**Kick-off: five-axis servo take-out robot**

Moulding shops with horizontal presses of 160 to 320 tonnes still pay an operator to pull each shot. Our press dealers want a catalogue robot that bolts on in a day: one arm takes the moulding, a second takes the runner, and both are set down beside the press. Plan for 600 a year. Works cost may reach 6,500 euros, with tooling spread over three years.

**Work**
- Product arm: 10 kg, tool included. It takes the moulding upright and lays it down a quarter turn further.
- Runner arm: a 0.5 kg runner.
- Both arms reach 650 mm below the platen's top face and lift clear of it. Each moves at least 550 mm along the press axis, independently, and at least 1,300 mm sideways to the drop point.
- From "mould open" to "mould area free" in at most 3 s.
- Customers' tools need two vacuum lines and four double-acting air circuits.

**Fit**
- The fixed platen has four M16 threads, 240 mm apart along the sideways travel and 90 mm across it. The pattern's centre line is 105 mm from the platen edge where the mould opens.
- Cranes pass overhead: at most 2,000 mm above the platen with the arms up.
- At most 2,600 mm long along the sideways travel, to fit between neighbouring presses.
- At most 350 kg, for the dealers' hoists.

**Supply and safety**
- 220 V single phase, 3.5 kVA. Shop air at 5 to 6 bar.
- Press signals to Euromap 67.
- Electrical cabinet to IP40, in a warm, dusty hall. The robot works inside the press fence.
- A power cut must drop neither an arm nor a moulding.

# The design

**1. What the robot has to carry**

I reckon 44 kg for the product carriage with its arm and load, 22.5 kg for the runner's, and 63 kg for the frame and cabinet that carry both: about 130 kg in travel. Two cases govern.
- Arms furthest out: 44 kg at 0.958 m and 22.5 kg at 0.805 m from the traverse beam twist it with 0.59 kN m.
- Carriage at the far end: 130 kg hangs 1.3 m past the foot. With the fixed parts' own weight that tips the foot with about 2.5 kN m, or on average 4.2 kN in each of the two rear M16 bolts (294 mm lever).

Stresses stay low, so stiffness sets most sections.

**2. Single-stage arms under the crane**

A telescopic arm would be lower, but needs a second set of guides and a second belt in each arm. A single column with 900 mm of stroke tops out at 1,804 mm, inside the 2,000 mm limit. It wins on cost and mass.

The product column is a 90 x 75 mm aluminium extrusion, 1,460 mm long. Fully down, its tool hangs 1.34 m under the lower guide block. Braking 10 kg at 8 m/s² bends it by 80 x 1344³ / (3 x 69,000 x 1.82 million) = 0.5 mm. The runner arm carries a twentieth of that load, so it gets a 50 x 40 mm section.

**3. Both arms between two crosswise beams**

One beam with the arms on its flank would be twisted by their weight. Two 40 x 80 mm extrusions, with rails 236 mm apart, let the columns pass between them. The loaded product arm sags them by 432 x 858³ / (3 x 69,000 x 2.6 million) = 0.5 mm. Both arms share the two rails, so their ranges overlap. The controller interlocks them, and a buffer stands between the carriages.

**4. A steel traverse beam on a closed pedestal**

The beam is 200 x 100 x 10 mm steel tube, sawn and milled: no die, and stiff in torsion. Its rails are 140 mm apart. The front pair of blocks carries 0.59 / 0.14 + 0.64 = 4.9 kN, so it is the long type.

The pedestal is a welded plate box, deep at the foot and tapering to the tip. Its belly plate closes the sloping part against twist.

**5. Five alike belt drives**

A ball screw of 20 mm lead would need 3,750 rpm for 1.25 m/s, and at 2 m length it would whip. A belt running round end pulleys needs twice the belt. I clamp an open belt to the long member and carry servo, planetary reducer, pulley and two idlers on the carriage. The lift motors then stay off the columns.

| Axis | Speed, mm/s | Needed, N | Rated / peak, N |
|---|---|---|---|
| Traverse, 750 W, 8:1 | 1250 | 130 x 5 = 650 | 573 / 1719 |
| Product crosswise, 400 W, 5:1 | 1200 | 44 x 8 = 352 | 323 / 969 |
| Runner crosswise, 400 W, 5:1 | 1200 | 22.5 x 8 = 180 | 323 / 969 |
| Product lift, 750 W, 5:1 | 2000 | 26 x 19.8 = 515 | 358 / 1074 |
| Runner lift, 400 W, 5:1 | 1800 | 7.5 x 19.8 = 149 | 216 / 648 |

Needs above the rated force last only while accelerating. The reducers' own taper roller bearings carry the pulleys: at most 3,440 N against 5,000 N on the 80 frame, and 1,940 N against 3,000 N on the 60 frame. Those ratings hold at the middle of the 45 mm shaft; the belt pulls 32 mm from the flange, where at least 22.5/32 of them remains, 3,516 and 2,109 N. The worst idler pin, round which the belt turns by 129°, sees 2 x 1,719 x sin 64.5° = 3.1 kN, which gives 63 MPa at its 20 mm root. Its weakest section is the 13.7 mm thread relief: with the collar unclamped, 3.1 kN at up to 22 mm would put 270 MPa there. Still to be worked out are the tightening torque that keeps the collar seated, the relief's fatigue, and a belt preload that keeps each strand within the peak force assumed here.

**6. Guiding the columns**

The product column has two size 15 rails on neighbouring faces and four blocks, so an off-centre moulding can't twist it about a single rail. The runner column has one rail and two blocks. The rails travel and the blocks stay on the carriage. Every block is still wholly on its rail at both ends of travel.

**7. A wrist with two positions**

A servo wrist would add a sixth motor and drive for an axis that only needs 0 and 90 degrees. A tandem cylinder with two 40 mm pistons swings a crank through a link. Shock absorbers with fixed noses set both ends.

The hard case is lifting with the tool plate upright. At 5 bar the pistons push with 1,156 N on a 17 mm arm, which is 19.7 N m. Lifted at 10 m/s², 10 kg may have its centre 99 mm from the pivot, or 68 mm in front of the tool plate.

The runner gripper presses with 34 N at each jaw tip. At a friction of 0.2 that holds 13.6 N; the runner needs 9.9 N.

**8. The cabinet rides along**

A cabinet on the floor would send every motor and encoder cable and every tool tube through the traverse chain. With the cabinet on the carriage, that chain holds one air line, mains, earth and three signal cables. The cabinet reaches from over the beam's middle to well behind it, so it also balances the arms a little. Four more chains serve the crosswise and vertical axes.

**9. When the power fails**

Both lift motors have 4.5 N m brakes. On the product arm that holds 4.5 x 5 / 0.0318 = 707 N against 255 N of weight. All eight valves are bistable, so grip, vacuum and wrist keep their state. Check valves hold the wrist without air. If the cut stops the compressor too, plain gripping cylinders fade and drop the moulding. So four double pilot-operated check valves with vent buttons must come in the box, one for each air circuit; the parts list doesn't have them yet. The customer fits them at the tool's gripping cylinders, where they lock the air in. The vacuum and the runner gripper still fade, and a moulding held by vacuum drops. Before release, both must be made to hold without shop air as well. To be worked out are a vacuum reservoir behind a non-return valve, large enough for leaking cups, and a check valve or a closing spring for the runner gripper.

**10. Bought parts**

Servos, reducers, pulleys, belts, rails, blocks, bearings, chains, cylinders, valves and a combined controller and drive unit are catalogue items.

**Making, at 600 a year**
- Pedestal: S235 plates cut by laser or plasma and welded. Foot and top are faced afterwards, to 18 and 11 mm, so the stock must be thicker.
- Columns and crosswise beams: extruded 6063, with milled rail seats. Three dies serve four parts.
- Carriages, guides and drive plates: milled 6061, with dowels where squareness matters.
- Cabinet, trays and brackets: laser-cut and bent sheet.
- Pins, rods and idlers: turned.
- Lid, carriage cover and end caps: moulded ABS with 3 mm walls and draft. Injection moulds are kept to these four shapes.

**Assembly and service**
1. Weld, face and coat the pedestal; bolt on the beam, with its nut strips inside.
2. Fit the traverse rails: the front one against its shoulder, the rear one aligned from the carriage.
3. Fit the home anchor, run on the carriage with the crosswise frame, then fit the far anchor and the belt.
4. Equip the cabinet floor, screw it down and close the walls.
5. Build each arm on the bench with both drives, then slide on the runner arm, then the product arm.
6. Fit the crosswise belts, front plate, chains, cables and tubes.
7. Test earth, leaks, brakes and interlocks; fit the covers.

Each belt has its own tension screw, so one can be tightened alone. The cabinet door comes off while the cable looms stay in their own plate.

**Check against the brief**
- Product load of 10 kg: met by calculation with its centre up to 68 mm before the tool plate at full lift. Bulkier loads must be lifted more slowly.
- Runner of 0.5 kg: grip to be tested on real runners.
- Quarter turn: met, 90 degrees.
- Reach under the platen's top: met, 772 mm at the tool plate's centre and 742 mm at the jaw tips. Raised, the jaw tips clear it by 158 mm and the bare product arm by 93 mm; a moulding clears it only if it hangs less than 128 mm below the tool plate's centre. The dealers must be asked how far their tallest mouldings hang; for more, the arm must park higher.
- Travel: met, 650 mm for each arm along the press axis and 1,500 mm sideways. Independence is met only in part: each arm has its own drive, but they can't pass each other, and their strokes toward each other share 650 mm. Whether that is enough is a question to the dealers; if not, the crosswise frame must grow.
- Take-out in 3 s: to be tested. Two full lifts, two 200 mm moves and the grip add up to 2 x 0.68 + 2 x 0.32 + 0.2 = 2.2 s.
- Tool air: met, ten ports: two for vacuum, eight for the four air circuits.
- Platen threads: met, four 18 mm holes on 240 x 90 mm. At its inner end of travel the runner arm passes the platen's edge with 6 mm to spare.
- Height 1,804 of 2,000 mm, length 2,275 of 2,600 mm, mass 310 of 350 kg: met. With the carriage at its far end the traverse chain stands out past the end cap, which makes the length about 2,290 mm.
- 220 V, 3.5 kVA: to be tested in a full cycle; a 16 A breaker protects the supply.
- Euromap 67: open. Its plug has 50 poles, our press socket 26. A 50-pole connection and its pin assignment have to be worked out, then tested.
- IP40: to be tested. Cooling in a warm hall, through dusty filter mats, isn't shown; the cabinet's heat balance has to be worked out.
- Power cut: the brakes hold by calculation; holding the moulding is not met once the air fails too, as the vacuum fades and the tool circuits' valves are missing, and is to be tested once both are cured.
- Cost: not costed. Before release, parts, work and tooling spread over 1,800 robots must be added up against 6,500 euros.
- Bolting on in a day: to be tried on a press.

Weak spots to cure before release: the bumpers take a slow overrun only, since a loaded product arm at full speed brings 52 J; from speed the controller must brake. Should it fail, the traverse brings even 130 x 1.25² / 2 = 102 J, so every axis needs end stops that halt it from full speed against its drive. Over a stroke of 25 mm the traverse's drive adds 1,719 x 0.025 = 43 J, so its stop must take 145 J. The dampers, their seats and the room for them have to be worked out for each axis. Belts and pulleys have no guards and rely on the fence. A setter teaching inside it can reach them, so each drive needs a sheet guard where the belt runs in. The guards' shapes have to be worked out, clear of the chains, the beams and the other arm over the whole travel. The model doesn't have these cures yet: it still lacks the full-speed end stops, the belt guards, the 50-pole press connection, the tool circuits' check valves, and a runner gripper and vacuum that hold without shop air.

design.py (build123d, millimetres) builds the pieces and their assembly, and ends with product, the parts list, where each made piece names the folder of its shop programs. Its other words: bodies: what moves as one, the first standing still; joins: how the copies of a body hold; joints: a tree, each at 0 in the pose drawn; stops: copies that meet at the end of a range; loops: pins that close a linkage; couples: gears, screws, belts and cables; followers: pushed along until they touch; cables: drawn only; order: each copy with the way it comes from, and how far; show: about six seconds of the product at work; stands: false if it is held, hung or bolted down; mounted: what a wall, door or bench holds; slings: cloth or cord fast to two bodies; edge: stands at a table's edge; yearly: how many are made in a year; spec: the ratings, loads, sizes and flows of such a product; drives: what moves each axis; tools: tool points with their payload. Part 1 of 5:

FILE: design.py
"""Five-axis servo take-out robot for injection presses, with a product arm and a runner arm."""
import math
from contextlib import contextmanager
from dataclasses import dataclass, replace

from build123d import *


PX, NX, PY, NY, PZ, NZ = (1, 0, 0), (-1, 0, 0), (0, 1, 0), (0, -1, 0), (0, 0, 1), (0, 0, -1)
CUT = Mode.SUBTRACT
UP, DOWN = (Align.CENTER, Align.CENTER, Align.MIN), (Align.CENTER, Align.CENTER, Align.MAX)

# ---------------------------------------------------------------- standard sizes
PITCH = {3: 0.5, 4: 0.7, 5: 0.8, 6: 1, 8: 1.25, 10: 1.5}
FINE = {11: 0.75, 12: 1, 16: 1.5}  # pitches of the unions, the shock absorbers and the idler pins
CLEARANCE = {3: 3.4, 4: 4.5, 5: 5.5, 6: 6.6, 8: 9, 10: 11}
COUNTERBORE = {4: (8, 4.5), 5: (9.5, 5.5), 6: (11, 6.5), 8: (14, 8.5)}  # across, deep
CAP_HEAD = {3: (5.5, 2.5), 4: (7, 3), 5: (8.5, 4), 6: (10, 5), 8: (13, 6), 10: (16, 8)}  # ISO 4762: head, key
BUTTON_HEAD = {3: (5.7, 1.65, 2), 4: (7.6, 2.2, 2.5), 5: (9.5, 2.75, 3), 6: (10.5, 3.3, 4)}  # ISO 7380: head, height, key
FLAT_HEAD = {4: (8.96, 2.5), 5: (11.2, 3), 6: (13.44, 4)}  # ISO 10642: head, key
THIN, SHEET, STOUT, BAR, PLATE, TOP_STOCK, FOOT_STOCK = 1.52, 1.9, 2.66, 4.76, 9.53, 12.7, 19.05  # stock thicknesses
DOWELS, DOWEL_FIT = {5: 12, 6: 16, 8: 20}, 0.02  # ISO 2338: lengths; their holes are this much under size to press, and over to slide
RAIL_PITCH = 60
# Profile rails: width, height, waist, hole, counterbore, its depth, screw
RAIL = {15: (15, 15, 11, 4.5, 7.5, 5.3, 4), 20: (20, 17.5, 14.6, 6, 9.5, 8.5, 5)}
# Their blocks: top, underside, width, length, steel length, holes along, holes across, thread depth
BLOCK = {15: (28, 4.3, 34, 61.4, 39.4, 26, 26, 5), 20: (30, 4.6, 44, 77.5, 50.5, 36, 32, 6), "20 long": (30, 4.6, 44, 92.2, 65.2, 50, 32, 6)}
RAIL_OF = {15: 15, 20: 20, "20 long": 20}
RAIL_SEAT, SEAT_PLAY, SEAT_END, SEAT_R = {15: 1.5, 20: 2}, 1, 8, 6  # grooves in the aluminium sections: deep, wider and longer than the rail, corners
# Belts by pitch: land to back, land to pitch line, tooth height, tooth root, tooth tip
BELT = {5: (1.75, 0.57, 2, 3, 2), 8: (2.2, 0.69, 3.3, 4.6, 3)}
GROOVE = {5: (3.4, 2.2), 8: (5.2, 3.5)}  # in the clamps: wide, deep
# Servo frames: pilot, bolt circle, screw, shaft, shaft length; their keys are those of the reducers
SERVO = {60: (50, 70, 4, 14, 30), 80: (70, 90, 6, 19, 35)}
# Planetary reducers with taper roller bearings on the output: length, pilot, bolt circle, screw, shaft, key, end screw, its washer
REDUCER, SHAFT_END = {60: (75, 40, 52, 5, 14, 5, 5, (20, 1.2)), 80: (107, 60, 70, 6, 20, 6, 6, (25, 1.5))}, 45
RADIAL_LOAD = {60: 3000, 80: 5000}  # N at the shaft's middle; both strands of a belt pull with 1940 and 3440 at most
CLINCH = {3: (4.2, 6.3, 1.5), 4: (5.4, 7.9, 2)}  # self-clinching nuts: hole, body, its height
E_CLIP = {3.2: (7, 0.6), 6: (12, 0.7)}  # DIN 6799, by groove: outside, thickness
CIRCLIP = (1.2, 2.6, 4, 3.6)  # DIN 471 for 20: thickness, width, lugs, gap

# ---------------------------------------------------------------- strokes
Z_RANGE, X1_RANGE, X2_RANGE, Y_RANGE, WRIST_SWING, JAW_SWING = (0, 1500), (-20, 630), (-575, 75), (-900, 0), 90, 20

# ---------------------------------------------------------------- pedestal and traverse beam
FOOT_X, FOOT_W, FOOT_HOLES = (242, 594), 170, [(x, y) for x in (300, 540) for y in (-45, 45)]  # holes for M16
FOOT_T, PEDESTAL_T = 18, 11  # both are faced after welding
PEDESTAL_W, PEDESTAL_H, PEDESTAL_TOP = 166, 353, (340, 1594)
PEDESTAL_HEEL, PEDESTAL_KNEE, PEDESTAL_TIP = 243, ((592, FOOT_T), (612, 82)), (1582, 283)
LIFT_HOLE, LIFT_HOLES = 36, [(764, 298), (1164, 298)]
PLATE_HOLES = [(x, z) for x in (298, 384) for z in (57, 115)] + [(1168, 212), (1198, 212)]
RIBS = {"Foot rib": (420, FOOT_T), "Middle rib": (960, 164), "Tip rib": (1300, 234)}  # place, lower edge
BEAM_X, BEAM_W, BEAM_H, BEAM_R = (115, 2215), 200, 100, 14
BEAM_WALL, SEAT_DEPTH = 10, 3
BEAM_MID, BEAM_TOP = sum(BEAM_X) / 2, PEDESTAL_H + BEAM_H
BOLT_XS, BOLT_Y, STRIP = range(540, 1561, 168), 45, (1060, 25, 12)
Z_RAIL_L, Z_RAIL_Y = 1940, 70
Z_SHOULDERS = (RAIL[20][0] / 2 - Z_RAIL_Y, Z_RAIL_Y - RAIL[20][0] / 2 - SEAT_PLAY)  # the front rail lies against its own; the rear rail is aligned from the carriage
CAP_L, CAP_LAP, CAP_WALL, CAP_DRAFT, CAP_TAPER = 143, 60, 3, 0.6, 5
BLEND = CAP_WALL / 2  # the radius in the mouldings' inside corners; over them it is one wall more
SHUT_OFF = 3  # degrees that their open edges lean at least, where the mould shuts
ANCHOR_XS, ANCHOR_L, ANCHOR_W, ANCHOR_H = (178, 2160), 56, 48, 61
Z_TRAY_X, Z_TRAY_Y, Z_TRAY_TOP, TRAY_LIP, TRAY_ARM_XS = (1000, 2190), (157, 237), 331, 20, range(1040, 2121, 360)
BOX_X, BOX_Z, BOX_SIZE = 780, 403, (320, 70, 76)  # junction box
BOX_EAR, BOX_EAR_R = 20, 6  # its ears and their round corners
AIR_SET_X = 300

# ---------------------------------------------------------------- crosswise frame, about the middle of its underside
FRAME = Pos(392, 0, 510)
SADDLE_X, SADDLE_Y, SADDLE_T, SADDLE_SEAT = 160, (-100, 135), 32, 30  # the blocks lie against the band that stands between their seats
Z_BLOCK_XS = {"20 long": 118, 20: 130}  # front and rear: the front pair carries the cantilever
CROSS_X, CROSS_W, CROSS_H, CROSS_Y, END_T = 118, 40, 80, (-1186, 374), 7.94
CROSS_IN, CROSS_OUT, CROSS_MID = CROSS_X - CROSS_W / 2, CROSS_X + CROSS_W / 2, sum(CROSS_Y) / 2
SLOT_ZS, CROSS_LAND = (18, 60), 14
X_RAIL_L, X_RAIL_MID = 1080, -546
NOSE_MOUTH, NOSE_L = -1110, 122
BELT_W, GRIP_ROW = 25, 14.7  # the grips' screws guide the belt's edges
X_BELT_ZS = {"X1": 22, "X2": 58}
X_TRAY_Y, X_TRAY_W, X_TRAY_TOP = (-1030, 340), 122, 8
CABINET_X, CABINET_Y, CABINET_TOP, CABINET_R, LID_H, LID_INSET = 145, (4, 378), 330, 12, 79, 29
LID_LAP, LID_PLAY = 6, 0.4
CABINET_FLOOR, CABINET_MID, WALL_H = CROSS_H + BAR, sum(CABINET_Y) / 2, CABINET_TOP - CROSS_H + LID_LAP
GAUGES = [(y, z) for y in (45, 127) for z in (231, 289)]
KNOB, PILOT_LAMP, TUBE_SLOT = (40, 132), (125, 135), (81, 120)

# ---------------------------------------------------------------- arms, about the column's axis on top of each carriage plate
PRODUCT, RUNNER = Pos(400, -938, 630), Pos(400, -230, 630)
DECK_T = 12
NEAR_X, FAR_X = (FRAME.position.X + side * CROSS_X - PRODUCT.position.X for side in (1, -1))
COLUMN, COLUMN_Z, SLIM, SLIM_Z, TOP_T, BOTTOM_T = (90, 75), (-304, 1156), (50, 40), (-247, 1140), 8, 10
TOP_TAB = 12  # the product column's top is thicker over the belt
Y_RAIL_L, SIDE_RAIL_L, Y_RAIL_Z, SLIM_RAIL_Z = 1220, 1260, -136, -150  # lengths, and lower ends
SIDE_RAIL_Y, FRONT_RAIL_X, Y1_BELT_X = -16, -24, 21
Y1_BLOCK_ZS, Y2_BLOCK_ZS, GUIDE_Z, SLIM_GUIDE_TOP = (-58, 132), (-70, 102), (-118, 179), 160  # the blocks stay on the rails with a bumper pressed 13
GUIDE_GAP = BLOCK[15][0] - RAIL_SEAT[15]
SIDE_GUIDE_X, FRONT_GUIDE_Y, SLIM_GUIDE_X = COLUMN[0] / 2 + GUIDE_GAP, -COLUMN[1] / 2 - GUIDE_GAP, SLIM[0] / 2 + GUIDE_GAP
FRONT_GUIDE_X, GUIDE_RIB_X = (FRONT_RAIL_X - 19, -1), -29
GUIDE_ARM_X, GUIDE_ARM_T, GUIDE_ARM_H = (-91, -44), 16, 40  # the front guide stands on its rib, and on an arm that ties in the far side of the carriage plate
MOTOR_Z, Y1_PULLEY_Y, Y2_PULLEY_Y, X_PULLEY_X, X1_PULLEY_Y, X2_PULLEY_Y, Z_PULLEY_Y = 45, -120, 89, -63, -124, 90, 131
COVER_LOW, COVER_HIGH = ((-102, 130), (-180, -70), 148, 8), ((-127, 138), (-104, 62), 188, 14)  # x, y, height, edge radius
COVER_RIDGE, COVER_PAD = ((-100, 126), (-119, -84), 166, 6), ((90, 140), (-70, 0), 170, 4)  # over the upper idler, and for the label
COVER_BACK = Plane((0, 22, COVER_HIGH[2] / 2), PX, (0, 1, math.tan(math.radians(SHUT_OFF))))
POST_W, POST_D, POST_H, POST_WINDOW = 46, 45, 283, 68
POSTS = {"Y1": (-190, 62), "Y2": (-192, 0)}
CHAIN_H, CHAIN_WALL, CHAIN_LINK, CHAIN_LUG, LUG_PITCH = 30, 1.5, 36, 24, 16
CHAIN_SPACER = 30
CRADLE_LEG, CRADLE_Y = (31, 45), (-30, 32)
BUMPER, BUMPER_THREAD, BUMPER_OUT, HOLDER = (25, 20), (6, 12), 25.5, (26, 36, 40)

# ---------------------------------------------------------------- belt drives, about the reducer's flange: z toward the pulley, y away from the belt
BELT_Z, MOUNT_T, IDLER_Z, PIN_END = 32, 12, (16, 48), 51
IDLER_D, PULLEY_RIM, IDLER_GAP = {5: 50, 8: 80}, 2.5, 1  # by pitch: the least that the back of a belt with high-flex cords may run on
HUB_HOLE, PILOT_DEPTH, LEAD_IN = 40, {60: MOUNT_T, 80: 3.3}, 0.5
BEARING_BORE, BEARING_D, BEARING_W, INNER_RING = 20, 42, 12, 27  # 6004
IDLER_L, IDLER_SEAT, IDLER_BORE, INNER_SHOULDER = IDLER_Z[1] - IDLER_Z[0], BEARING_D - 0.02, 38, 26
SPACER_BORE, SPACER_L = BEARING_BORE + 0.5, IDLER_L - 2 * BEARING_W
PIN_STATIONS = [z - MOUNT_T for z in (*IDLER_Z, PIN_END)]  # collar, groove, end
CLIP_GROOVE, PIN_KEY, PIN_KEY_DRILLED, PIN_COLLAR = (19, 1.3), 10, 14, (30, 3)
PIN_STUD, BUFFER_STUD, RELIEF = (16, 11, 13.7), (6, 12, 4.6), 2  # thread, length, diameter of its relief
BELT_GIVE = 0.15  # the taut belt's back gives under the idlers
GRIP_T, GRIP_BLOCK, GRIP_GAP, BELT_TAIL = 8, 14, 9, 3  # the tail, in teeth, stands out of the traverse's fixed grip
DOUBLE_ROW = (X_BELT_ZS["X2"] - X_BELT_ZS["X1"]) / 2 + GRIP_ROW
GRIPS = {"single": (56, 42, (-22, -12, 12, 22), (-GRIP_ROW, GRIP_ROW)), "double": (32, 78, (-8, 8), (-DOUBLE_ROW, 0, DOUBLE_ROW))}  # long, wide, screws along and across
HEEL, HEEL_RIB, HEEL_H, WING_T, GRIP_TRAVEL = (28.5, 54), 17, 24, 8, 8  # a tension block steps down onto its seat, where two screws hold it in slots

# ---------------------------------------------------------------- wrist, about the cylinder's lower face, and gripper, about its body's
WRIST, GRIPPER = PRODUCT * Pos(0, 0, -432), RUNNER * Pos(0, 0, -432)
CYLINDER_W, CYLINDER_L, CYLINDER_SCREWS = 60, 118, 38  # ISO 21287, bore 40
WRIST_STROKE, SPARE_STROKE = 30, 2.5  # the crank meets a stop at each end before the pistons do
CHEEK, BRIDGE, SHOULDER, FORK_SLOT, ROD_HOLE = 5, 32, 52, 23.5, 23
PIVOT, CRANK_PIN, LINK_L, LINK_T, PIN_D = (-18, -72), (15, -15), 22, 7.94, 8  # crank and link
ROD_PIN_Z = PIVOT[1] + CRANK_PIN[1] + math.sqrt(LINK_L**2 - (PIVOT[0] + CRANK_PIN[0]) ** 2)
PIN_SEAT, LINK_EYE, JAW_EYE, CRANK_SLOT = 7.98, 8.07, 4.03, (8.4, 6.5)
SHOCK_M, SHOCK_L, SHOCK_STROKE, SHOCK_BUTTON, SHOCK_X = 12, 68, 6, (8, 3), 18.5
UNION_M = 11  # miniature bulkhead union for tube 6
CRANK_W, CRANK_ARM, CRANK_WEB, TOOL_PLATE = 49.6, 20, (-21, -13), (100, 70, 10)
CRANK_ENDS, CRANK_PAD, CRANK_HUB, STOP_ARMS = (-33, 37), -5, 8.5, (32, 23)  # the stops for 0 and 90 degrees act this far from the pivot
PORTS, PORT_PITCH, PORT_X, MANIFOLD = 10, 16.4, -8, (34, 14, 168)
GRIPPER_BODY, JAW_PIVOT, JAW_T, JAW_PIN_X, JAW_L = (34, 34, 145), (11, 10), 15, 3.2, 50
SHANK_D, SHANK_FLAT, SOCKET_X, SOCKET_Y, SOCKET_GROOVE = 20, 1, (-38, 28), 22, (12, 3)


# ================================================================ features
def on(point, way, x=None):
    """A place whose z points along way."""
    return Location(Plane(point, x_dir=x or (PY if way[0] else PX), z_dir=way))


def spots(way, points):
    return [on(point, way) for point in points]


def listed(vector):
    return [round(v, 3) + 0 for v in vector]


def axis_of(place, way=PZ):
    return listed((place * Pos(way)).position - place.position)


def slab(xs, ys, zs, mode=Mode.ADD):
    with Locations((sum(xs) / 2, sum(ys) / 2, sum(zs) / 2)):
        Box(abs(xs[1] - xs[0]), abs(ys[1] - ys[0]), abs(zs[1] - zs[0]), mode=mode)


def across(width, middle=0):
    return middle - width / 2, middle + width / 2


def rounds(d, zs, places=(Location(),), mode=Mode.ADD):
    with Locations(*[place * Pos(0, 0, min(zs)) for place in places]):
        Cylinder(d / 2, abs(zs[1] - zs[0]), align=UP, mode=mode)


def outline(*corners):
    """A flat outline through corners (x, y) or (x, y, radius)."""
    with BuildSketch(mode=Mode.PRIVATE) as shape:
        Polygon(*[corner[:2] for corner in corners], align=None)
        for radius in sorted({corner[2] for corner in corners if corner[2:] and corner[2]}):
            places = [Vector(corner[:2]) for corner in corners if corner[2:] == (radius,)]
            fillet([v for v in shape.vertices() if any((Vector(v) - p).length < 1e-4 for p in places)], radius)
    return shape.sketch.face()


def window(xs, ys, radius=0):
    return outline((xs[0], ys[0], radius), (xs[1], ys[0], radius), (xs[1], ys[1], radius), (xs[0], ys[1], radius))


def prism(face, axis, span, mode=Mode.ADD):
    """Extrudes an outline in (y, z), (x, z) or (x, y) along the axis."""
    plane, way = {"x": (Plane.YZ, PX), "y": (Plane.XZ, PY), "z": (Plane.XY, PZ)}[axis]
    extrude(Pos(Vector(way) * span[0]) * (plane * face), span[1] - span[0], dir=way, mode=mode)


def turned(*profile, mode=Mode.ADD):
    """Revolves corners (radius, z) about z."""
    revolve(Plane.XZ * outline(*profile), Axis.Z, mode=mode)


def folded(t, radius, *line):
    """The section of sheet that is bent along this middle line."""
    points = [Vector(p) for p in line]
    ways = [(b - a).normalized() for a, b in zip(points, points[1:])]
    sides = []
    for side in (1, -1):
        corners = []
        for point, a, b in zip(points, [ways[0], *ways], [*ways, ways[-1]]):
            corner = point + Vector(-a.Y - b.Y, a.X + b.X) * (side * t / 2 / (1 + a.dot(b)))
            turn = a.cross(b).Z * side
            corners.append((corner.X, corner.Y, 0 if abs(turn) < 1e-6 else radius if turn > 0 else radius + t))
        sides.append(corners)
    return outline(*sides[0], *sides[1][::-1])


def lead_in(d, places):
    """Chamfers the mouths of bores that lie below the places."""
    with Locations(*places):
        Cone(d / 2, d / 2 + LEAD_IN, LEAD_IN, align=DOWN, mode=CUT)


def hexagon(flats, zs, mode=Mode.ADD):
    prism(outline(*[(flats / math.sqrt(3) * math.cos(k * math.pi / 3), flats / math.sqrt(3) * math.sin(k * math.pi / 3)) for k in range(6)]), "z", zs, mode)


def tapped(places, m, depth, through=False):
    """Threads below the places; a blind one has its core drilled on by 2.5 pitches."""
    rounds(m, (-depth, 0), places, CUT)
    if not through:
        rounds(round(m - PITCH[m], 1), (-depth - 2.5 * PITCH[m], -depth), places, CUT)


class Placed:
    def moved(self, *frames):
        return replace(self, places=[frame * place for frame in frames for place in self.places])

    def within(self, frame):
        return self.moved(frame.inverse())


@dataclass
class Dowels(Placed):
    """Parallel pins across a joint. They are pressed into the piece below the places, and slide in the one above."""
    d: int
    places: list

    def ream(self, side, wall):
        depth = wall or DOWELS[self.d] / 2 + 1.5
        rounds(self.d + side * DOWEL_FIT, (0, side * depth), self.places, CUT)
        if not wall:  # the drill goes on past the reamer, and ends in its point
            drill = self.d - 0.2
            rounds(drill, (side * depth, side * (depth + 0.6)), self.places, CUT)
            with Locations(*[place * on((0, 0, side * (depth + 0.6)), (0, 0, side)) for place in self.places]):
                Cone(drill / 2, 0, 0.18 * drill, align=UP, mode=CUT)

    def seat(self, wall=None):
        self.ream(-1, wall)

    def clear(self, wall=None):
        self.ream(1, wall)


@dataclass
class Screws(Placed):
    """A set of screws, all put in with medium threadlocker. The places lie in the joint's face, with z toward the heads."""
    m: int
    length: int
    places: list
    clamped: float
    head: str = "cap"  # cap, sunk (in a counterbore), button or flat (countersunk)

    @property
    def grip(self):
        return self.clamped - (COUNTERBORE[self.m][1] if self.head == "sunk" else 0)

    @property
    def depth(self):
        return math.ceil(self.length - self.grip + 1.5 * PITCH[self.m] + 0.5)

    def clear(self):
        rounds(CLEARANCE[self.m], (0, self.clamped), self.places, CUT)
        if self.head == "sunk":
            rounds(COUNTERBORE[self.m][0], (self.grip, self.clamped), self.places, CUT)
        if self.head == "flat":
            rim, hole = FLAT_HEAD[self.m][0] / 2, CLEARANCE[self.m] / 2
            with Locations(*[place * Pos(0, 0, self.clamped) for place in self.places]):
                Cone(hole, rim, rim - hole, align=DOWN, mode=CUT)

    def tap(self, wall=None):
        tapped(self.places, self.m, wall or self.depth, bool(wall))

    def clinch(self, sheet):
        rounds(CLINCH[self.m][0], (-sheet, 0), self.places, CUT)

    def threads(self, wall=None):
        return [thread(place, self.m, wall or self.depth) for place in self.places]


def thread(place, m, depth, male=False, pitch=None):
    ends = [[round(v, 3) for v in (place * Pos(0, 0, z)).position] for z in (0, -depth)]
    return {"male": male, "d": m, "pitch": pitch or PITCH.get(m, 1), "from": ends[0], "to": ends[1]}


def square(side, z=0, way=PZ):
    return spots(way, [(x, y, z) for x in across(side) for y in across(side)])


# ================================================================ layout: drives, guides and fastenings
@dataclass
class Drive:
    """A servo, its reducer and pulley, and two idlers that lead the belt round the pulley."""
    place: Location
    frame: int
    ratio: int
    pitch: int
    teeth: int
    land: float  # from the pulley's axis to the land of the straight belt
    motor: str
    torque: float
    speed: int
    plugs: int  # how the motor is turned about its axis

    @property
    def radius(self):
        return self.teeth * self.pitch / math.tau

    @property
    def crown(self):
        return self.radius - BELT[self.pitch][1]

    @property
    def idler(self):
        """It runs on the back of the straight belt, as near the pulley as the pulley's flanges allow."""
        r = IDLER_D[self.pitch] / 2
        y = BELT[self.pitch][0] - BELT_GIVE + r - self.land
        return round(math.sqrt((self.crown + PULLEY_RIM + IDLER_GAP + r) ** 2 - y**2), 1), y

    @property
    def pins(self):
        return spots(PZ, [(side * self.idler[0], self.idler[1], MOUNT_T) for side in (-1, 1)])

    @property
    def motor_place(self):
        return self.place * Pos(0, 0, -REDUCER[self.frame][0]) * Rot(0, 0, self.plugs)


def flange_screws(frame):
    return Screws(REDUCER[frame][3], 16, square(REDUCER[frame][2] / math.sqrt(2)), MOUNT_T, "sunk")


def motor_screws(frame):
    return Screws(SERVO[frame][2], {60: 16, 80: 20}[frame], square(SERVO[frame][1] / math.sqrt(2), 0, NZ), 8)


X_LAND = PRODUCT.position.X + X_PULLEY_X - (FRAME.position.X - CROSS_IN + GRIP_T)
X_FLANGE = {axis: FRAME.position.Z + z + BELT_Z - PRODUCT.position.Z for axis, z in X_BELT_ZS.items()}
MOTORS = {"Traverse servo": (80, 135, 750, 2600), "Crosswise servo": (60, 110, 400, 1300), "Product lift servo": (80, 190, 750, 3500), "Runner lift servo": (80, 186, 400, 2900)}  # frame, length, W, grams
DRIVES = {
    "Z": Drive(FRAME * on((0, Z_PULLEY_Y, MOUNT_T), NZ, NX), 80, 8, 8, 25, Z_PULLEY_Y - ANCHOR_W / 2 - GRIP_T, "Traverse servo", 2.4, 1250, 180),
    "X1": Drive(PRODUCT * on((X_PULLEY_X, X1_PULLEY_Y, X_FLANGE["X1"]), NZ, PY), 60, 5, 5, 24, X_LAND, "Crosswise servo", 1.3, 1200, -90),
    "X2": Drive(RUNNER * on((X_PULLEY_X, X2_PULLEY_Y, X_FLANGE["X2"]), NZ, PY), 60, 5, 5, 24, X_LAND, "Crosswise servo", 1.3, 1200, 180),
    "Y1": Drive(PRODUCT * on((Y1_BELT_X + BELT_Z, Y1_PULLEY_Y, MOTOR_Z), NX, NZ), 80, 5, 8, 25, -Y1_PULLEY_Y - COLUMN[1] / 2 - GRIP_T, "Product lift servo", 2.4, 2000, 90),
    "Y2": Drive(RUNNER * on((BELT_Z, Y2_PULLEY_Y, MOTOR_Z), NX, PZ), 80, 5, 5, 36, Y2_PULLEY_Y - SLIM[1] / 2 - GRIP_T, "Runner lift servo", 1.3, 1800, -90),
}


RAIL_SCREW = {Z_RAIL_L: 16, X_RAIL_L: 20, Y_RAIL_L: 16, SIDE_RAIL_L: 16}


def rail_screws(size, length):
    count = (length - 14) // RAIL_PITCH + 1
    return Screws(RAIL[size][6], RAIL_SCREW[length], spots(PZ, [((k - (count - 1) / 2) * RAIL_PITCH, 0, 0) for k in range(count)]), RAIL[size][1] - RAIL[size][5])


def block_screws(size, length, clamped):
    return Screws(RAIL[RAIL_OF[size]][6], length, spots(PZ, [(x, y, BLOCK[size][0]) for x in across(BLOCK[size][5]) for y in across(BLOCK[size][6])]), clamped, "sunk")


def rail_seat(size, length, place, shoulder=0):
    """The groove for a rail. A master rail is pushed against its side shoulder; the others have play, and are aligned from the carriage."""
    floor = window(across(length + 2 * SEAT_END), across(RAIL[size][0] + SEAT_PLAY, -shoulder * SEAT_PLAY / 2), SEAT_R)
    extrude(place * floor, RAIL_SEAT[size], dir=axis_of(place), mode=CUT)


def belt_back(pitch):
    return GRIP_T + BELT[pitch][0]


def grip_screws(kind, pitch, drawn=False):
    """A fixed grip is screwed through to its seat; a drawn one is screwed together from behind."""
    holes, stack = [(x, y) for x in GRIPS[kind][2] for y in GRIPS[kind][3]], belt_back(pitch)
    if drawn:
        return Screws(4, 20, spots(NZ, [(x, y, stack) for x, y in holes]), stack, "flat")
    places = spots(PZ, [(x, y, 0) for x, y in holes])
    return Screws(4, 25, places, stack + BAR, "button") if kind == "double" else Screws(4, 30, places, stack + GRIP_BLOCK, "sunk")


def draw_screw(pitch, lug, more=0):
    """It lies on the line of the belt's cords, and pulls the grip toward a lug beyond its heel."""
    return Screws(6, 35 + more, [on((HEEL[1] + GRIP_GAP + more, 0, GRIP_T + BELT[pitch][1]), PX)], lug)


HOLD_SCREWS = Screws(5, 16, spots(PZ, [(HEEL[1] - 13, y, 0) for y in (-GRIP_ROW, GRIP_ROW)]), WING_T)


def whole_teeth(start, end, pitch):
    return start + math.copysign(round(abs(end - start) / pitch) * pitch, end - start)


# Traverse
Z_RAILS = [Pos(BEAM_MID, y, BEAM_TOP - SEAT_DEPTH) for y in (-Z_RAIL_Y, Z_RAIL_Y)]
Z_BLOCKS = {size: [Pos(side * x, y, -SADDLE_SEAT - BLOCK[20][0]) for side in (-1, 1)] for (size, x), y in zip(Z_BLOCK_XS.items(), (-Z_RAIL_Y, Z_RAIL_Y))}
Z_BLOCK_SCREWS = [block_screws(size, 30, SADDLE_SEAT).moved(*places) for size, places in Z_BLOCKS.items()]
BEAM_BOLTS = Screws(10, 35, spots(NZ, [(x, y, PEDESTAL_H) for x in BOLT_XS for y in (-BOLT_Y, BOLT_Y)]), PEDESTAL_T)
ANCHORS = [Pos(x, 0, BEAM_TOP) for x in ANCHOR_XS]
ANCHOR_SCREWS, ANCHOR_DOWELS = Screws(8, 25, spots(PZ, [(x, -10, 0) for x in (-14, 14)]), 16), Dowels(6, spots(PZ, [(x, 12, 0) for x in (-14, 14)]))
ANCHOR_LUG, ANCHOR_OUT, Z_BELT_HEIGHT, Z_BUMPER_HEIGHT = 12, 18, FRAME.position.Z + MOUNT_T - BELT_Z - BEAM_TOP, 46
ANCHOR_STEP = 12  # the home anchor reaches out over the cap
Z_GRIPS = [on((x, ANCHOR_W / 2, BEAM_TOP + Z_BELT_HEIGHT), PY, NX) for x in (ANCHOR_XS[1], whole_teeth(*ANCHOR_XS[::-1], 8))]  # fixed and drawn
CAPS = [on((BEAM_X[0] + CAP_LAP, 0, BEAM_TOP - BEAM_H / 2), NX, NY), on((BEAM_X[1] - CAP_LAP, 0, BEAM_TOP - BEAM_H / 2), PX, PY)]
CAP_PLAY, CAP_SHIM, CAP_SCREW_Z = 1.2, 0.85, 35  # a washer fills the play under each screw
CAP_SCREWS = Screws(4, 10, spots(NY, [(x, -BEAM_H / 2, CAP_SCREW_Z) for x in (-50, 50)]), CAP_WALL + CAP_SHIM, "button")
TRAY_ARMS = [Pos(x, BEAM_W / 2, Z_TRAY_TOP - SHEET) for x in TRAY_ARM_XS]
ARM_SCREWS = Screws(6, 12, spots(PY, [(0, 0, z) for z in (50, 80)]), BAR)
Z_TRAY_SCREWS = Screws(4, 8, spots(PZ, [(0, y - BEAM_W / 2, 0) for y in (Z_TRAY_Y[0] + 6, Z_TRAY_Y[1] - 6)]), SHEET, "button")
BOX = on((BOX_X, BEAM_W / 2, BOX_Z), PY, PX)
BOX_FLAP = [size - 4 * THIN - 2 for size in BOX_SIZE[:2]]  # widths of the junction box's side and end walls
BOX_SCREWS = Screws(5, 8, spots(PZ, [(x, y, 0) for x in across(BOX_SIZE[0] + 20) for y in (-18, 18)]), THIN, "button")
BOX_PARTS = {name: Pos(x, 0, BOX_SIZE[2]) for name, x in {"Stop button": -130, "Reset button": -85, "Press socket": -15, "Pendant socket": 35, "Mains socket": 110}.items()}
BOX_HOLE, BOX_SEAL, EARTH_TAG = on((BOX_SIZE[0] / 2, 0, 30), PX), 8, 1.3
# Bought units: place, size (between the ears, wide, high), what it is, finish, grams
BOX_UNITS = {
    "Terminal strip": (Pos(0, 0), (130, 44, 40), "two-tier signal terminal strip, 64 ways, 24 V 2 A", "light grey plastic", 260),
    "Mains terminals": (Pos(112, 0), (30, 44, 40), "covered mains terminals, 3 ways with earth, 400 V 32 A", "light grey plastic", 60),
}
BEAM_EARTH, BOX_EARTH = Screws(5, 8, [BOX * Pos(-100, -22)], EARTH_TAG), on((142, 0, BOX_SIZE[2]), NZ, PY)
AIR_SET, AIR_SET_EARS = on((AIR_SET_X, BEAM_W / 2, 390), PY, PX), Pos(0, -16)
UNIT_EAR, GROMMET = 3.8, 44


def unit_screws(span):
    """Two screws through the ears of a bought unit."""
    return Screws(4, 8, spots(PZ, [(x, 0, 0) for x in across(span)]), UNIT_EAR, "button")


SWITCH, SWITCH_SCREWS = (34, 18, 16), Screws(3, 16, spots(PZ, [(-6, y, 0) for y in (-5.5, 5.5)]), 12)  # it senses at +x
SWITCH_GAP = 2.5  # half of its range
DOG, DOG_SCREWS = (30, 20, 6), Screws(4, 12, spots(PZ, [(x, 0, 0) for x in (-8, 8)]), 6, "flat")
SWITCH_PLATE, Z_SWITCH_Y = on((SADDLE_X, -27, -25), PX, PY), -35  # the switch passes beside the far anchor
SWITCH_PLATE_SCREWS = Screws(4, 10, spots(PZ, [(x, 16, 0) for x in (-14, 14)]), BAR, "button")
Z_SWITCH = Pos(Z_SWITCH_Y - SWITCH_PLATE.position.Y, BEAM_TOP + DOG[2] + SWITCH_GAP + SWITCH[0] / 2 - (FRAME * SWITCH_PLATE).position.Z, BAR) * Rot(0, 0, -90)
Z_DOGS = [Pos(FRAME.position.X + SADDLE_X + 14 + x, Z_SWITCH_Y, BEAM_TOP) for x in Z_RANGE]
AREA_SWITCH, AREA_FROM, AREA_L = on((60, 0, -SADDLE_T), NZ, PX), 500, 1030  # it senses a strip for as long as the arms are beside the press
AREA_STRIP = Pos(FRAME.position.X + AREA_SWITCH.position.X + AREA_FROM + AREA_L / 2, 0, BEAM_TOP)
AREA_SCREWS = replace(DOG_SCREWS, places=spots(PZ, [(x, 0, 0) for x in range(-500, 501, 250)]))

# Crosswise frame
BEAM_SCREWS = [Screws(8, 35, spots(NZ, [(x, y, 0) for x in (-CROSS_X, CROSS_X) for y in ys]), t, "sunk") for ys, t in (((-36, 5), SADDLE_T), ((118,), SADDLE_SEAT))]
BEAM_DOWELS = Dowels(8, spots(PZ, [(x, y, 0) for x in (-CROSS_X, CROSS_X) for y in (-16, 102)]))  # they set the crosswise axis square to the traverse
Z_MOUNT_SCREWS = Screws(6, 20, spots(PZ, [(side * x, y, 0) for side in (-1, 1) for x, y in ((30, 12), (76, 12), (76, 124))]), MOUNT_T, "sunk")
Z_MOUNT_DOWELS = Dowels(6, spots(PZ, [(x, 16, 0) for x in (-44, 44)]))
X_RAILS = [on((x, X_RAIL_MID, CROSS_H - RAIL_SEAT[20]), PZ, PY) for x in (CROSS_X, -CROSS_X)]
END_PLATES = [on((0, CROSS_Y[0], CROSS_H / 2), NY, PX), on((0, CROSS_Y[1], CROSS_H / 2), PY, NX)]
END_SCREWS = Screws(6, 20, spots(PZ, [(x, y, 0) for x in across(2 * CROSS_X + 16) for y in across(CROSS_H - CROSS_LAND - 2)]), END_T, "flat")
X_GRIP, X_DRAW_MORE = on((-CROSS_IN, CROSS_Y[0] + 17, CROSS_H / 2), PX, PY), {"X1": 85, "X2": 0}  # one fixed grip for both belts; each is drawn up by its own, one ahead of the other
X_DRAWN = {axis: on((-CROSS_IN, CROSS_Y[1] - GRIP_GAP - HEEL[1] - more, X_BELT_ZS[axis]), PX, PY) for axis, more in X_DRAW_MORE.items()}
STOP_ROD, STOP_L, X2_HOLDER = on((-35, CROSS_Y[0], 67), PY), 36, on((67, -91, 0), PZ, NY)
NOSE = on((0, NOSE_MOUTH, CROSS_H / 2), NY, PX)
NOSE_SCREWS = Screws(4, 12, spots(NY, [(x, -CROSS_H / 2, CAP_SCREW_Z) for x in (-CROSS_X, CROSS_X)]), CAP_WALL + CAP_SHIM, "button")
X_TRAY_SCREWS = Screws(5, 10, spots(NX, [(-CROSS_OUT, y, SLOT_ZS[0]) for y in range(-1000, 311, 327)]), SHEET, "button")
HANGER_Y, HANGER_YS, CABLE_HOLE, PULLEY_WAY = sum(Z_TRAY_Y) / 2, (136, 243), (-30, 204, 44), 76  # the last is the width of the notches for the traverse pulley
HANGER_SCREWS = Screws(6, 12, spots(NZ, [(x, y, 0) for x in (-CROSS_X, CROSS_X) for y in (HANGER_YS[0] + 7, HANGER_YS[1] - 7)]), BAR, "button")
X_DOGS = {axis: on((CROSS_IN, y, CROSS_H - 7), NX, NY) for axis, y in (("X1", -1095), ("X2", -40))}
X_DOG_SCREWS = Screws(4, 8, spots(PZ, [(x, 0, 0) for x in (-10, 10)]), SHEET, "button")

# Cabinet
FLOOR_SCREWS = Screws(6, 12, spots(PZ, [(x, y, CROSS_H) for x in (-CROSS_X, CROSS_X) for y in (38, 280)]), BAR, "button")
PILLARS = [(x, y) for x in (-CROSS_X, CROSS_X) for y in (CABINET_Y[0] + 20, CABINET_Y[1] - 20)]
PILLAR_FLATS, LID_SEAT, PILLAR_STUDS = 12, 16, Screws(6, 25, spots(PZ, [(x, y, CROSS_H) for x, y in PILLARS]), 15)
LID_SCREWS = Screws(6, 16, spots(PZ, [(x, y, CABINET_TOP + LID_SEAT) for x, y in PILLARS]), CAP_WALL + 1.6, "button")
WALL_SCREWS = {side: Screws(4, 6, spots((side, 0, 0), [(side * (CABINET_X - THIN), y, CROSS_H + 19) for y in (CABINET_Y[0] + 22, 220, CABINET_Y[1] - 22)]), THIN, "button") for side in (1, -1)}
WALL_ENDS = [on((0, CABINET_Y[0] + THIN, CROSS_H), NY), on((0, CABINET_Y[1] - THIN, CROSS_H), PY)]
WALL_END_SCREWS = Screws(4, 6, [Pos(x, 0, 19) * end for end in WALL_ENDS for x in (-90, 0, 100)], THIN, "button")
DOOR_RETURN, LOOM_HOLES = 30, {"X2": (262, 145), "X1": (318, 145), "tubes": (290, 198)}
SEAMS, SEAM_STRIP = [Pos(DOOR_RETURN - CABINET_X, 0, 142) * end for end in WALL_ENDS], (28, 210)  # a strip behind each seam joins wall and door
SEAM_SCREWS = {side: Screws(4, 6, spots(PZ, [(side * 8, y, 0) for y in (-90, 90)]), THIN, "button") for side in (1, -1)}
CABLE_PLATE, CABLE_PLATE_SIZE = on((THIN - CABINET_X, 290, CROSS_H), NX, NY), (116, 150)  # it stays with the looms when the door is taken off
CABLE_PLATE_SCREWS = Screws(4, 10, spots(PZ, [(x, 19, 0) for x in (-40, 40)]), BAR, "button")
WALL_EARTH, DOOR_EARTH = on((70, CABINET_Y[1], 150), NY), on((-CABINET_X, 190, 150), PX)
GEAR_X, GEAR_Y, GEAR_TOP = -90, (40, 236), 322
GEAR_SCREWS = Screws(4, 10, spots(PZ, [(GEAR_X + 20, y, CABINET_FLOOR) for y in (55, 110, 165, 220)]), BAR, "button")
UNITS = {
    "Drive unit": (Pos(0, 290, CABINET_FLOOR), (170, 100, 225), "five-axis servo drive and motion controller 220 V 3.5 kVA, 16 A", "dark grey paint", 6500),
    "Valve manifold": (on((72, 90, CABINET_FLOOR), PZ, PY), (116, 44, 62), "valve manifold, eight bistable 5/2 double-solenoid valves 24 V 1 W", "aluminium", 1100),
    "Vacuum generator": (on((56, 200, CABINET_FLOOR), PZ, PY), (56, 20, 46), "vacuum generator with filter and silencer, 6 bar", "black plastic", 160),
    "Braking resistor": (Pos(0, 355, CABINET_FLOOR), (100, 20, 40), "braking resistor 40 ohm 100 W in an aluminium case, with a thermal cut-out", "aluminium", 240),
    "Power supply": (on((GEAR_X + BAR, 140, 245), PX, PZ), (125, 82, 36), "enclosed power supply 230 V to 24 V 150 W", "aluminium", 480),
    "Breaker": (on((GEAR_X + BAR, 60, 265), PX, PZ), (80, 36, 70), "two-pole circuit breaker 230 V C16", "light grey plastic", 230),
    "Fuse holder": (on((GEAR_X + BAR, 60, 162), PX, PZ), (76, 18, 62), "fuse holder 230 V with a slow 3.15 A fuse", "light grey plastic", 70),
    "Contactor": (on((GEAR_X + BAR, 207, 265), PX, PZ), (78, 45, 82), "contactor 25 A with mirror contact, coil 24 V 4 W", "dark grey plastic", 380),
    "Mains filter": (on((GEAR_X, 205, 150), NX, PZ), (76, 52, 32), "mains filter 250 V 20 A", "zinc steel", 320),
    "Safety relay": (on((GEAR_X, 107, 155), NX, PY), (100, 90, 45), "two-channel safety relay 24 V 3 W with monitored reset, instant and delayed contacts 6 A", "yellow plastic", 340),
}
FLOOR_UNITS, GEAR_UNITS, VACUUM_PITCH = list(UNITS)[:4], list(UNITS)[4:], 28
EARTH_SCREWS = Screws(5, 6, [*spots(PX, [(GEAR_X + BAR, 172, z) for z in range(120, 163, 14)]), on((GEAR_X, 212, 212), NX)], EARTH_TAG)  # floor, wall, drive unit, supply, door
FLOOR_EARTH, DRIVE_EARTH = Screws(5, 6, [Pos(-40, 24, CABINET_FLOOR)], EARTH_TAG), Screws(5, 6, [on((-60, -UNITS["Drive unit"][1][1] / 2, 25), NY, PZ)], EARTH_TAG)
BOARD_SIZE, BOARD_POST = (150, 90, 1.6), 12
BOARD_PLUGS = {"supply": (56, 38), "safety relay": (-61, 38), "contactor and valves": (-45, 38), "brakes": (-19, 38), "press": (10, 38), "switches": (-61, -38), "controller": (-28, -38)}  # first pins
BOARD = on((GEAR_X + BAR - BOARD_POST, 120, 272), NX, NY)
BOARD_SCREWS = Screws(3, 6, spots(PZ, [(x, y, 0) for x in across(BOARD_SIZE[0] - 10) for y in across(BOARD_SIZE[1] - 10)]), BOARD_SIZE[2], "button")
OUTLET, INLET, FILTER, FILTER_EAR = on((-58, CABINET_Y[1], 235), PY), on((-CABINET_X, 111, 166), NX), (86, 10), 2  # each vent lies under a filter mat
FAN, FAN_SCREWS = OUTLET * on((0, 0, -THIN), NZ), Screws(4, 12, square(71.5, 0, NZ), THIN + FILTER_EAR, "button")
INLET_SCREWS = Screws(4, 8, square(71.5), FILTER_EAR, "button")
SEAL_CORNER = CABINET_X - CABINET_R - 2, (CABINET_Y[1] - CABINET_Y[0]) / 2 - CABINET_R - 2  # where the floor's flanges end

# Carriages
PRODUCT_BLOCKS = [on((x, y, -DECK_T - BLOCK[20][0]), PZ, PY) for x in (NEAR_X, FAR_X) for y in (-43, 35)]
RUNNER_BLOCKS = [on((x, y, -DECK_T - BLOCK[20][0]), PZ, PY) for x, y in ((NEAR_X, 31), (FAR_X, 14), (FAR_X, 100))]
DECK_SCREWS = block_screws(20, 12, DECK_T)
Y1_RAILS = [on((COLUMN[0] / 2 - RAIL_SEAT[15], SIDE_RAIL_Y, Y_RAIL_Z + SIDE_RAIL_L / 2), PX, PZ), on((FRONT_RAIL_X, RAIL_SEAT[15] - COLUMN[1] / 2, Y_RAIL_Z + Y_RAIL_L / 2), NY, PZ)]
Y2_RAIL = on((SLIM[0] / 2 - RAIL_SEAT[15], 0, SLIM_RAIL_Z + Y_RAIL_L / 2), PX, PZ)
Y1_BLOCKS = [[rail * Pos(z - rail.position.Z, 0, 0) for z in Y1_BLOCK_ZS] for rail in Y1_RAILS]
Y2_BLOCKS = [Y2_RAIL * Pos(z - Y2_RAIL.position.Z, 0, 0) for z in Y2_BLOCK_ZS]
GUIDE_SCREWS = block_screws(15, 12, DECK_T)


def deck_screws(way, points):
    """M6 through a carriage plate, into what hangs under it or stands on it."""
    return Screws(6, 16, spots(way, [(x, y, 0 if way == NZ else -DECK_T) for x, y in points]), DECK_T, "sunk")


def deck_dowels(way, points):
    """They are pressed into the carriage plate; way is the side on which the other piece lies."""
    return Dowels(5, spots(way, [(x, y, 0 if way == PZ else -DECK_T) for x, y in points]))


SIDE_GUIDE_DOWELS = deck_dowels(NZ, [(SIDE_GUIDE_X + DECK_T / 2, y) for y in (-74, 44)])
SLIM_GUIDE_DOWELS = deck_dowels(NZ, [(46, 54), (48, 85)])
Y1_MOUNT_DOWELS = deck_dowels(PZ, [(Y1_BELT_X + BELT_Z - MOUNT_T / 2, y) for y in (-148, -127)])
Y2_MOUNT_DOWELS = deck_dowels(PZ, [(BELT_Z - MOUNT_T / 2, y) for y in (94, 118)])
SIDE_GUIDE_SCREWS = deck_screws(PZ, [(SIDE_GUIDE_X + DECK_T / 2, y) for y in (-62, -48, 16, 30)])
FRONT_GUIDE_SCREWS = Screws(8, 25, spots(NZ, [(-15, y, 0) for y in (-99, -115)] + [(GUIDE_ARM_X[0] + x, FRONT_GUIDE_Y - DECK_T + GUIDE_ARM_T / 2, 0) for x in (10, 26)]), DECK_T)
Y1_MOUNT_SCREWS = deck_screws(NZ, [(Y1_BELT_X + BELT_Z - MOUNT_T / 2, y) for y in (-159, -137, -117)])
SLIM_GUIDE_SCREWS = deck_screws(PZ, [(SLIM_GUIDE_X + DECK_T / 2, y) for y in (56, 74, 92)] + [(40, y) for y in (78, 92)])
Y2_MOUNT_SCREWS = deck_screws(NZ, [(BELT_Z - MOUNT_T / 2, y) for y in (82, 106, 130)])
CRADLE_SCREWS = {axis: deck_screws(PZ, [(X_PULLEY_X + x, pulley + y) for x in (11, 25) for y in across(sum(CRADLE_LEG))]) for axis, pulley in (("X1", X1_PULLEY_Y), ("X2", X2_PULLEY_Y))}
CLAMP_BORE, CLAMP_W, CLAMP_T, CLAMP_REACH = 15, 12, 1.2, 14  # a P-clamp holds the cables clear of the upper idler
CABLE_CLAMP, CABLE_CLAMP_SCREW = on((-9, FRONT_GUIDE_Y - DECK_T, 154), NY, PX), Screws(4, 8, [Location()], 2 * CLAMP_T, "button")
CLAMP_EYE = on((0, CLAMP_REACH, CLAMP_BORE / 2 + CLAMP_T), PX)
COVER_LUGS, COVER_LUG = [on((85, COVER_LOW[1][0] + 12, 0), PZ, NY), on((COVER_HIGH[0][0] + 12, -76, 0), PZ, NX)], (16.7, 16, 36)

LUG_SCREW = deck_screws(NZ, [(0, 0)])
COVER_SCREW = Screws(4, 10, [on((COVER_LUG[0] / 2, 0, 28), PX)], 3.2, "button")
POST_SCREWS = Screws(5, 12, [on((x, side * POST_W / 2, -DECK_T / 2), (0, side, 0)) for x in (14, 32) for side in (-1, 1)], STOUT, "button")
STRAP, STRAP_SCREWS = on((FAR_X - 22, -43, 0), NX, NY), Screws(5, 16, spots(PZ, [(x, -DECK_T / 2, 0) for x in (-8, 8)]), BAR)
GUARD, GUARD_SCREWS = on((-56, -27, 0), NY, PX), Screws(4, 12, spots(PZ, [(x, -DECK_T / 2, 0) for x in (-22, -12)]), BAR, "button")
HOOD_TOP, HOOD_SCREWS = 160, Screws(4, 10, spots(PZ, [(BELT_Z - MOUNT_T / 2, y, 160 - THIN) for y in (65, 115)]), THIN, "button")
BUFFER_ROD, BUFFER_D, BUFFER_L, TOMMY_HOLE = on((NEAR_X, 74, -DECK_T / 2), PY), 10, 45, 3.2
X1_SWITCHES = [on((79, y, -DECK_T), NZ, NY) for y in (-146, -106)]  # home and limit; they and the next sense downward
X2_SWITCH = on((77, 118, -DECK_T), NZ, NY)
Y1_SWITCH = Pos(-COLUMN[0] / 2 - DOG[2] - SWITCH_GAP - SWITCH[0] / 2, 0, 0)
Y2_SWITCH = on((42, SLIM[1] / 2 + BAR + SWITCH_GAP + SWITCH[0] / 2, HOOD_TOP), PZ, NY)
Y1_DOG, Y2_DOG = on((-COLUMN[0] / 2, 0, 9), NX, PZ), on((0, SLIM[1] / 2, 230), PY, PZ)
Y2_DOG_SCREWS = Screws(4, 10, spots(PZ, [(x, 19, 0) for x in (-60, 60)]), BAR, "button")

# Columns
COLUMN_PORTS, SLIM_PORTS = [(x, y) for x in (-38, 38) for y in (-30.5, 30.5)], [(x, y) for x in (-19, 19) for y in (-14, 14)]
TOP_SCREWS = Screws(6, 20, spots(PZ, [(x, y, COLUMN_Z[1]) for x, y in COLUMN_PORTS]), TOP_T, "flat")
BOTTOM_SCREWS = Screws(6, 16, spots(NZ, [(x, y, COLUMN_Z[0]) for x, y in COLUMN_PORTS]), BOTTOM_T, "sunk")
SLIM_TOP_SCREWS = Screws(5, 20, spots(PZ, [(x, y, SLIM_Z[1]) for x, y in SLIM_PORTS]), TOP_T, "flat")
SOCKET_H = 40
SOCKET_SCREWS = Screws(5, 45, spots(NZ, [(x, y, SLIM_Z[0]) for x, y in SLIM_PORTS]), SOCKET_H, "sunk")
Y1_GRIP_Z, Y2_GRIP_Z = (top - GRIP_GAP - HEEL[1] for top in (COLUMN_Z[1], SLIM_Z[1]))
Y1_GRIPS = [on((Y1_BELT_X, -COLUMN[1] / 2, z), NY, PZ) for z in (whole_teeth(Y1_GRIP_Z, -208, 8), Y1_GRIP_Z)]
Y2_GRIPS = [on((0, SLIM[1] / 2, z), PY, PZ) for z in (whole_teeth(Y2_GRIP_Z, -195, 5), Y2_GRIP_Z)]
Y1_HOLDERS = [on((FRONT_RAIL_X, -COLUMN[1] / 2, -172), NY, PZ), on((FRONT_RAIL_X, -COLUMN[1] / 2, 1105), NY, NZ)]
Y2_HOLDERS = [on((SLIM[0] / 2, 0, -171), PX, PZ), on((SLIM[0] / 2, 0, 1095), PX, NZ)]
HOLDER_SCREWS = Screws(5, 16, spots(PZ, [(x, 0, 0) for x in (-21, -33)]), 8)
FLAG_X, FLAG_Z, FLAG_OUT = 38, (520, 813), 60
FLAG_SCREWS = Screws(5, 8, spots(PY, [(FLAG_X - 14, COLUMN[1] / 2, z) for z in (532, 800)]), STOUT, "button")
SLIM_FLAG_Z, SLIM_FLAG_OUT = (562, 758), 32
SLIM_FLAG_SCREWS = Screws(4, 6, spots(NX, [(-SLIM[0] / 2, 0, z) for z in (570, 748)]), SHEET, "button")
TUBE_HOLE, TUBE_HOLES = 34, [on((-14, COLUMN[1] / 2, 470), PY), on((-COLUMN[0] / 2, 6, -250), NX)]
SLIM_TUBE_HOLES = [on((-SLIM[0] / 2, 0, z), NX) for z in (520, -215)]

# Wrist and gripper
CYLINDER_TOP_SCREWS = Screws(6, 16, square(CYLINDER_SCREWS, CYLINDER_L), BOTTOM_T, "sunk")
HOUSING_SCREWS = Screws(6, 35, square(CYLINDER_SCREWS, 0, NZ), BRIDGE, "sunk")
MANIFOLD_PLACE = Pos(-CYLINDER_W / 2 - MANIFOLD[0] / 2, 0, 28)
PORT_ZS = [(k - (PORTS - 1) / 2) * PORT_PITCH for k in range(PORTS)]
MANIFOLD_SCREWS = Screws(4, 40, spots(NX, [(-CYLINDER_W / 2, 0, MANIFOLD_PLACE.position.Z + k * PORT_PITCH) for k in (0, 4)]), MANIFOLD[0])
CRANK = Pos(0, *PIVOT)
TOOL = CRANK * on((0, CRANK_WEB[0], 2), NY, PX)
TOOL_SCREWS = Screws(6, 12, spots(PZ, [(0, y, 0) for y in (-11, 11)]), TOOL_PLATE[2], "sunk")
TOOL_DOWELS = Dowels(5, spots(PZ, [(x, 0, 0) for x in (-19, 19)]))
# The noses of the shock absorbers are the stops: one behind the crank's upper end at 0 degrees, one over its pad at 90. They are screwed in or out to square the tool
SHOCKS = {"pick": on((-SHOCK_X, PIVOT[0] + CRANK_WEB[1], PIVOT[1] + STOP_ARMS[0]), NY), "drop": on((SHOCK_X, PIVOT[0] + STOP_ARMS[1], PIVOT[1] + CRANK_PAD), NZ)}
SHOCK_SEATS = [on((-SHOCK_X, CYLINDER_W / 2, SHOCKS["pick"].position.Z), PY), on((SHOCK_X, SHOCKS["drop"].position.Y, 0), PZ)]
SHOCK_LOCK = on((CYLINDER_W / 2, SHOCKS["drop"].position.Y, -42), PX)
SET_SCREWS = spots(NY, [(0, -SOCKET_Y, SLIM_Z[0] - z) for z in (9, 31)])


@dataclass
class Chain:
    """A drag chain, about the middle of its bend: the runs lie along -x, the moving one at +y."""
    place: Location
    width: int
    radius: float  # over the outside
    fixed: float
    moving: float
    side: int = 0  # the side wall that carries the moving end's lug, if it isn't the outer face
    bracket: float = 0  # what lies between that lug and the thread

    @property
    def screws(self):
        fixed = spots(PY, [(-self.fixed - CHAIN_LUG / 2, -self.radius, z) for z in (-9, 9)])
        if self.side:
            moving = spots((0, 0, -self.side), [(-self.moving - CHAIN_LUG / 2, self.radius - CHAIN_H / 2 + y, self.side * (self.width / 2 + self.bracket)) for y in across(LUG_PITCH)])
        else:
            moving = spots(NY, [(-self.moving - CHAIN_LUG / 2, self.radius + self.bracket, z) for z in across(12 if self.bracket else 18)])
        return [Screws(4, {0: 6, SHEET: 8, CHAIN_SPACER: 40}[more], places, CHAIN_WALL + more, "button").moved(self.place) for places, more in ((fixed, 0), (moving, self.bracket))]


def hung(point, x, y, gap, width, fixed, moving, **lug):
    """The chain whose fixed run lies on point, abreast of its bend, and whose moving run lies gap away along y."""
    return Chain(on(Vector(point) + Vector(y) * gap / 2, tuple(Vector(x).cross(Vector(y))), x), width, gap / 2, fixed, moving, **lug)


X_CHAIN_Z, X_CHAIN_GAP, X_CHAIN_W = FRAME.position.Z + X_TRAY_TOP, 220, {"X1": 62, "X2": 36}
CHAINS = {
    "Z": hung((1480, HANGER_Y, Z_TRAY_TOP), PX, PZ, FRAME.position.Z - BAR - Z_TRAY_TOP, 60, 110, 1010),
    "X1": hung(((PRODUCT * STRAP).position.X - BAR - X_CHAIN_W["X1"] / 2, -996, X_CHAIN_Z), NY, PZ, X_CHAIN_GAP, X_CHAIN_W["X1"], 396, 12, side=-1),
    "X2": hung((RUNNER.position.X + POSTS["Y2"][0] - STOUT - CHAIN_SPACER - X_CHAIN_W["X2"] / 2, -589, X_CHAIN_Z), NY, PZ, X_CHAIN_GAP, X_CHAIN_W["X2"], 50, 337, side=-1, bracket=CHAIN_SPACER),
    "Y1": hung((PRODUCT * Pos(*POSTS["Y1"], 695)).position, PZ, PX, FLAG_X - POSTS["Y1"][0], 40, 540, 60),
    "Y2": hung((RUNNER * Pos(*POSTS["Y2"], 670)).position, PZ, PX, -SLIM[0] / 2 - SHEET - POSTS["Y2"][0], 40, 515, 60, bracket=SHEET),
}


# ================================================================ pedestal and traverse
def make_foot(t=FOOT_T, drilled=True):
    with BuildPart() as foot:
        slab(across(FOOT_X[1] - FOOT_X[0]), across(FOOT_W), (FOOT_T - t, FOOT_T))
        if drilled:
            rounds(18, (0, FOOT_T), [Pos(x - sum(FOOT_X) / 2, y) for x, y in FOOT_HOLES], CUT)
    return foot.part


def make_pedestal_side():
    top = PEDESTAL_H - PEDESTAL_T
    with BuildPart() as side:
        prism(outline((PEDESTAL_HEEL, FOOT_T), PEDESTAL_KNEE[0], (*PEDESTAL_KNEE[1], 30), (*PEDESTAL_TIP, 35), (PEDESTAL_TOP[1], top), (PEDESTAL_TOP[0], top)), "z", (0, PLATE))
        rounds(LIFT_HOLE, (0, PLATE), [Pos(*hole) for hole in LIFT_HOLES], CUT)
        tapped([Pos(*hole, PLATE) for hole in PLATE_HOLES], 5, PLATE, through=True)
    return side.part


PEDESTAL_PLATE = Pos(sum(PEDESTAL_TOP) / 2, 0, PEDESTAL_H)


def make_pedestal_top(t=PEDESTAL_T, drilled=True):
    with BuildPart() as top:
        slab(across(PEDESTAL_TOP[1] - PEDESTAL_TOP[0]), across(PEDESTAL_W), (-PEDESTAL_T, t - PEDESTAL_T))
        if drilled:
            BEAM_BOLTS.within(PEDESTAL_PLATE).clear()
    return top.part


SLOPE = (Vector(PEDESTAL_TIP) - Vector(PEDESTAL_KNEE[1])).normalized()
BELLY, BELLY_L = on((PEDESTAL_KNEE[1][0] + 20 * SLOPE.X, 0, PEDESTAL_KNEE[1][1] + 20 * SLOPE.Y), (-SLOPE.Y, 0, SLOPE.X), (SLOPE.X, 0, SLOPE.Y)), 880


def make_belly_plate():
    with BuildPart() as plate:
        prism(window((0, BELLY_L), across(PEDESTAL_W - 2 * PLATE)), "z", (0, BAR))
        rounds(32, (0, BAR), [Pos(round((x - BELLY.position.X) / SLOPE.X), y) for x in BOLT_XS[1:-1] for y in (-BOLT_Y, BOLT_Y)], CUT)  # for the key
    return plate.part


def make_rib(name):
    height, width = PEDESTAL_H - PEDESTAL_T - RIBS[name][1], PEDESTAL_W - 2 * PLATE
    with BuildPart() as rib:
        prism(window(across(width), (-height, 0)), "z", (0, PLATE))
    return rib.part


def make_foot_rib():
    return make_rib("Foot rib")


def make_middle_rib():
    return make_rib("Middle rib")


def make_tip_rib():
    return make_rib("Tip rib")


TRAVERSE = Pos(BEAM_MID, 0, BEAM_TOP - BEAM_H / 2)


def make_traverse_beam():
    length = BEAM_X[1] - BEAM_X[0]
    with BuildPart() as beam:
        with BuildSketch(Plane.YZ):
            RectangleRounded(BEAM_W, BEAM_H, BEAM_R)
            RectangleRounded(BEAM_W - 2 * BEAM_WALL, BEAM_H - 2 * BEAM_WALL, BEAM_R - BEAM_WALL, mode=CUT)
        extrude(amount=length / 2, both=True)
        for shoulder, edge in zip(Z_SHOULDERS, across(BEAM_W)):  # rail seats
            slab(across(length), (shoulder, edge), (BEAM_H / 2 - SEAT_DEPTH, BEAM_H / 2), CUT)
        rounds(CLEARANCE[10], (-BEAM_WALL, 0), BEAM_BOLTS.within(TRAVERSE).places, CUT)
        for screws in (rail_screws(20, Z_RAIL_L).moved(*Z_RAILS), ANCHOR_SCREWS.moved(*ANCHORS), DOG_SCREWS.moved(*Z_DOGS), AREA_SCREWS.moved(AREA_STRIP), CAP_SCREWS.moved(*CAPS),
                       ARM_SCREWS.moved(*TRAY_ARMS), BOX_SCREWS.moved(BOX), BEAM_EARTH, unit_screws(58).moved(AIR_SET * AIR_SET_EARS),
                       *[UNIT_SCREWS[name].moved(BOX * unit[0]) for name, unit in BOX_UNITS.items()]):
            screws.within(TRAVERSE).tap(BEAM_WALL)
        ANCHOR_DOWELS.moved(*ANCHORS).within(TRAVERSE).seat(BEAM_WALL)
    return beam.part


def make_nut_strip():
    with BuildPart() as strip:
        Box(*STRIP, align=UP)
        tapped([Pos(x - sum(BOLT_XS) / len(BOLT_XS), 0, STRIP[2]) for x in BOLT_XS], 10, STRIP[2], through=True)
    return strip.part


CAP_MORE = 2 * (CAP_WALL + CAP_PLAY)
TRAVERSE_CAP = BEAM_W + CAP_MORE, BEAM_H + CAP_MORE, BEAM_R + CAP_WALL, CAP_LAP + 1, CAP_L, 24, 116
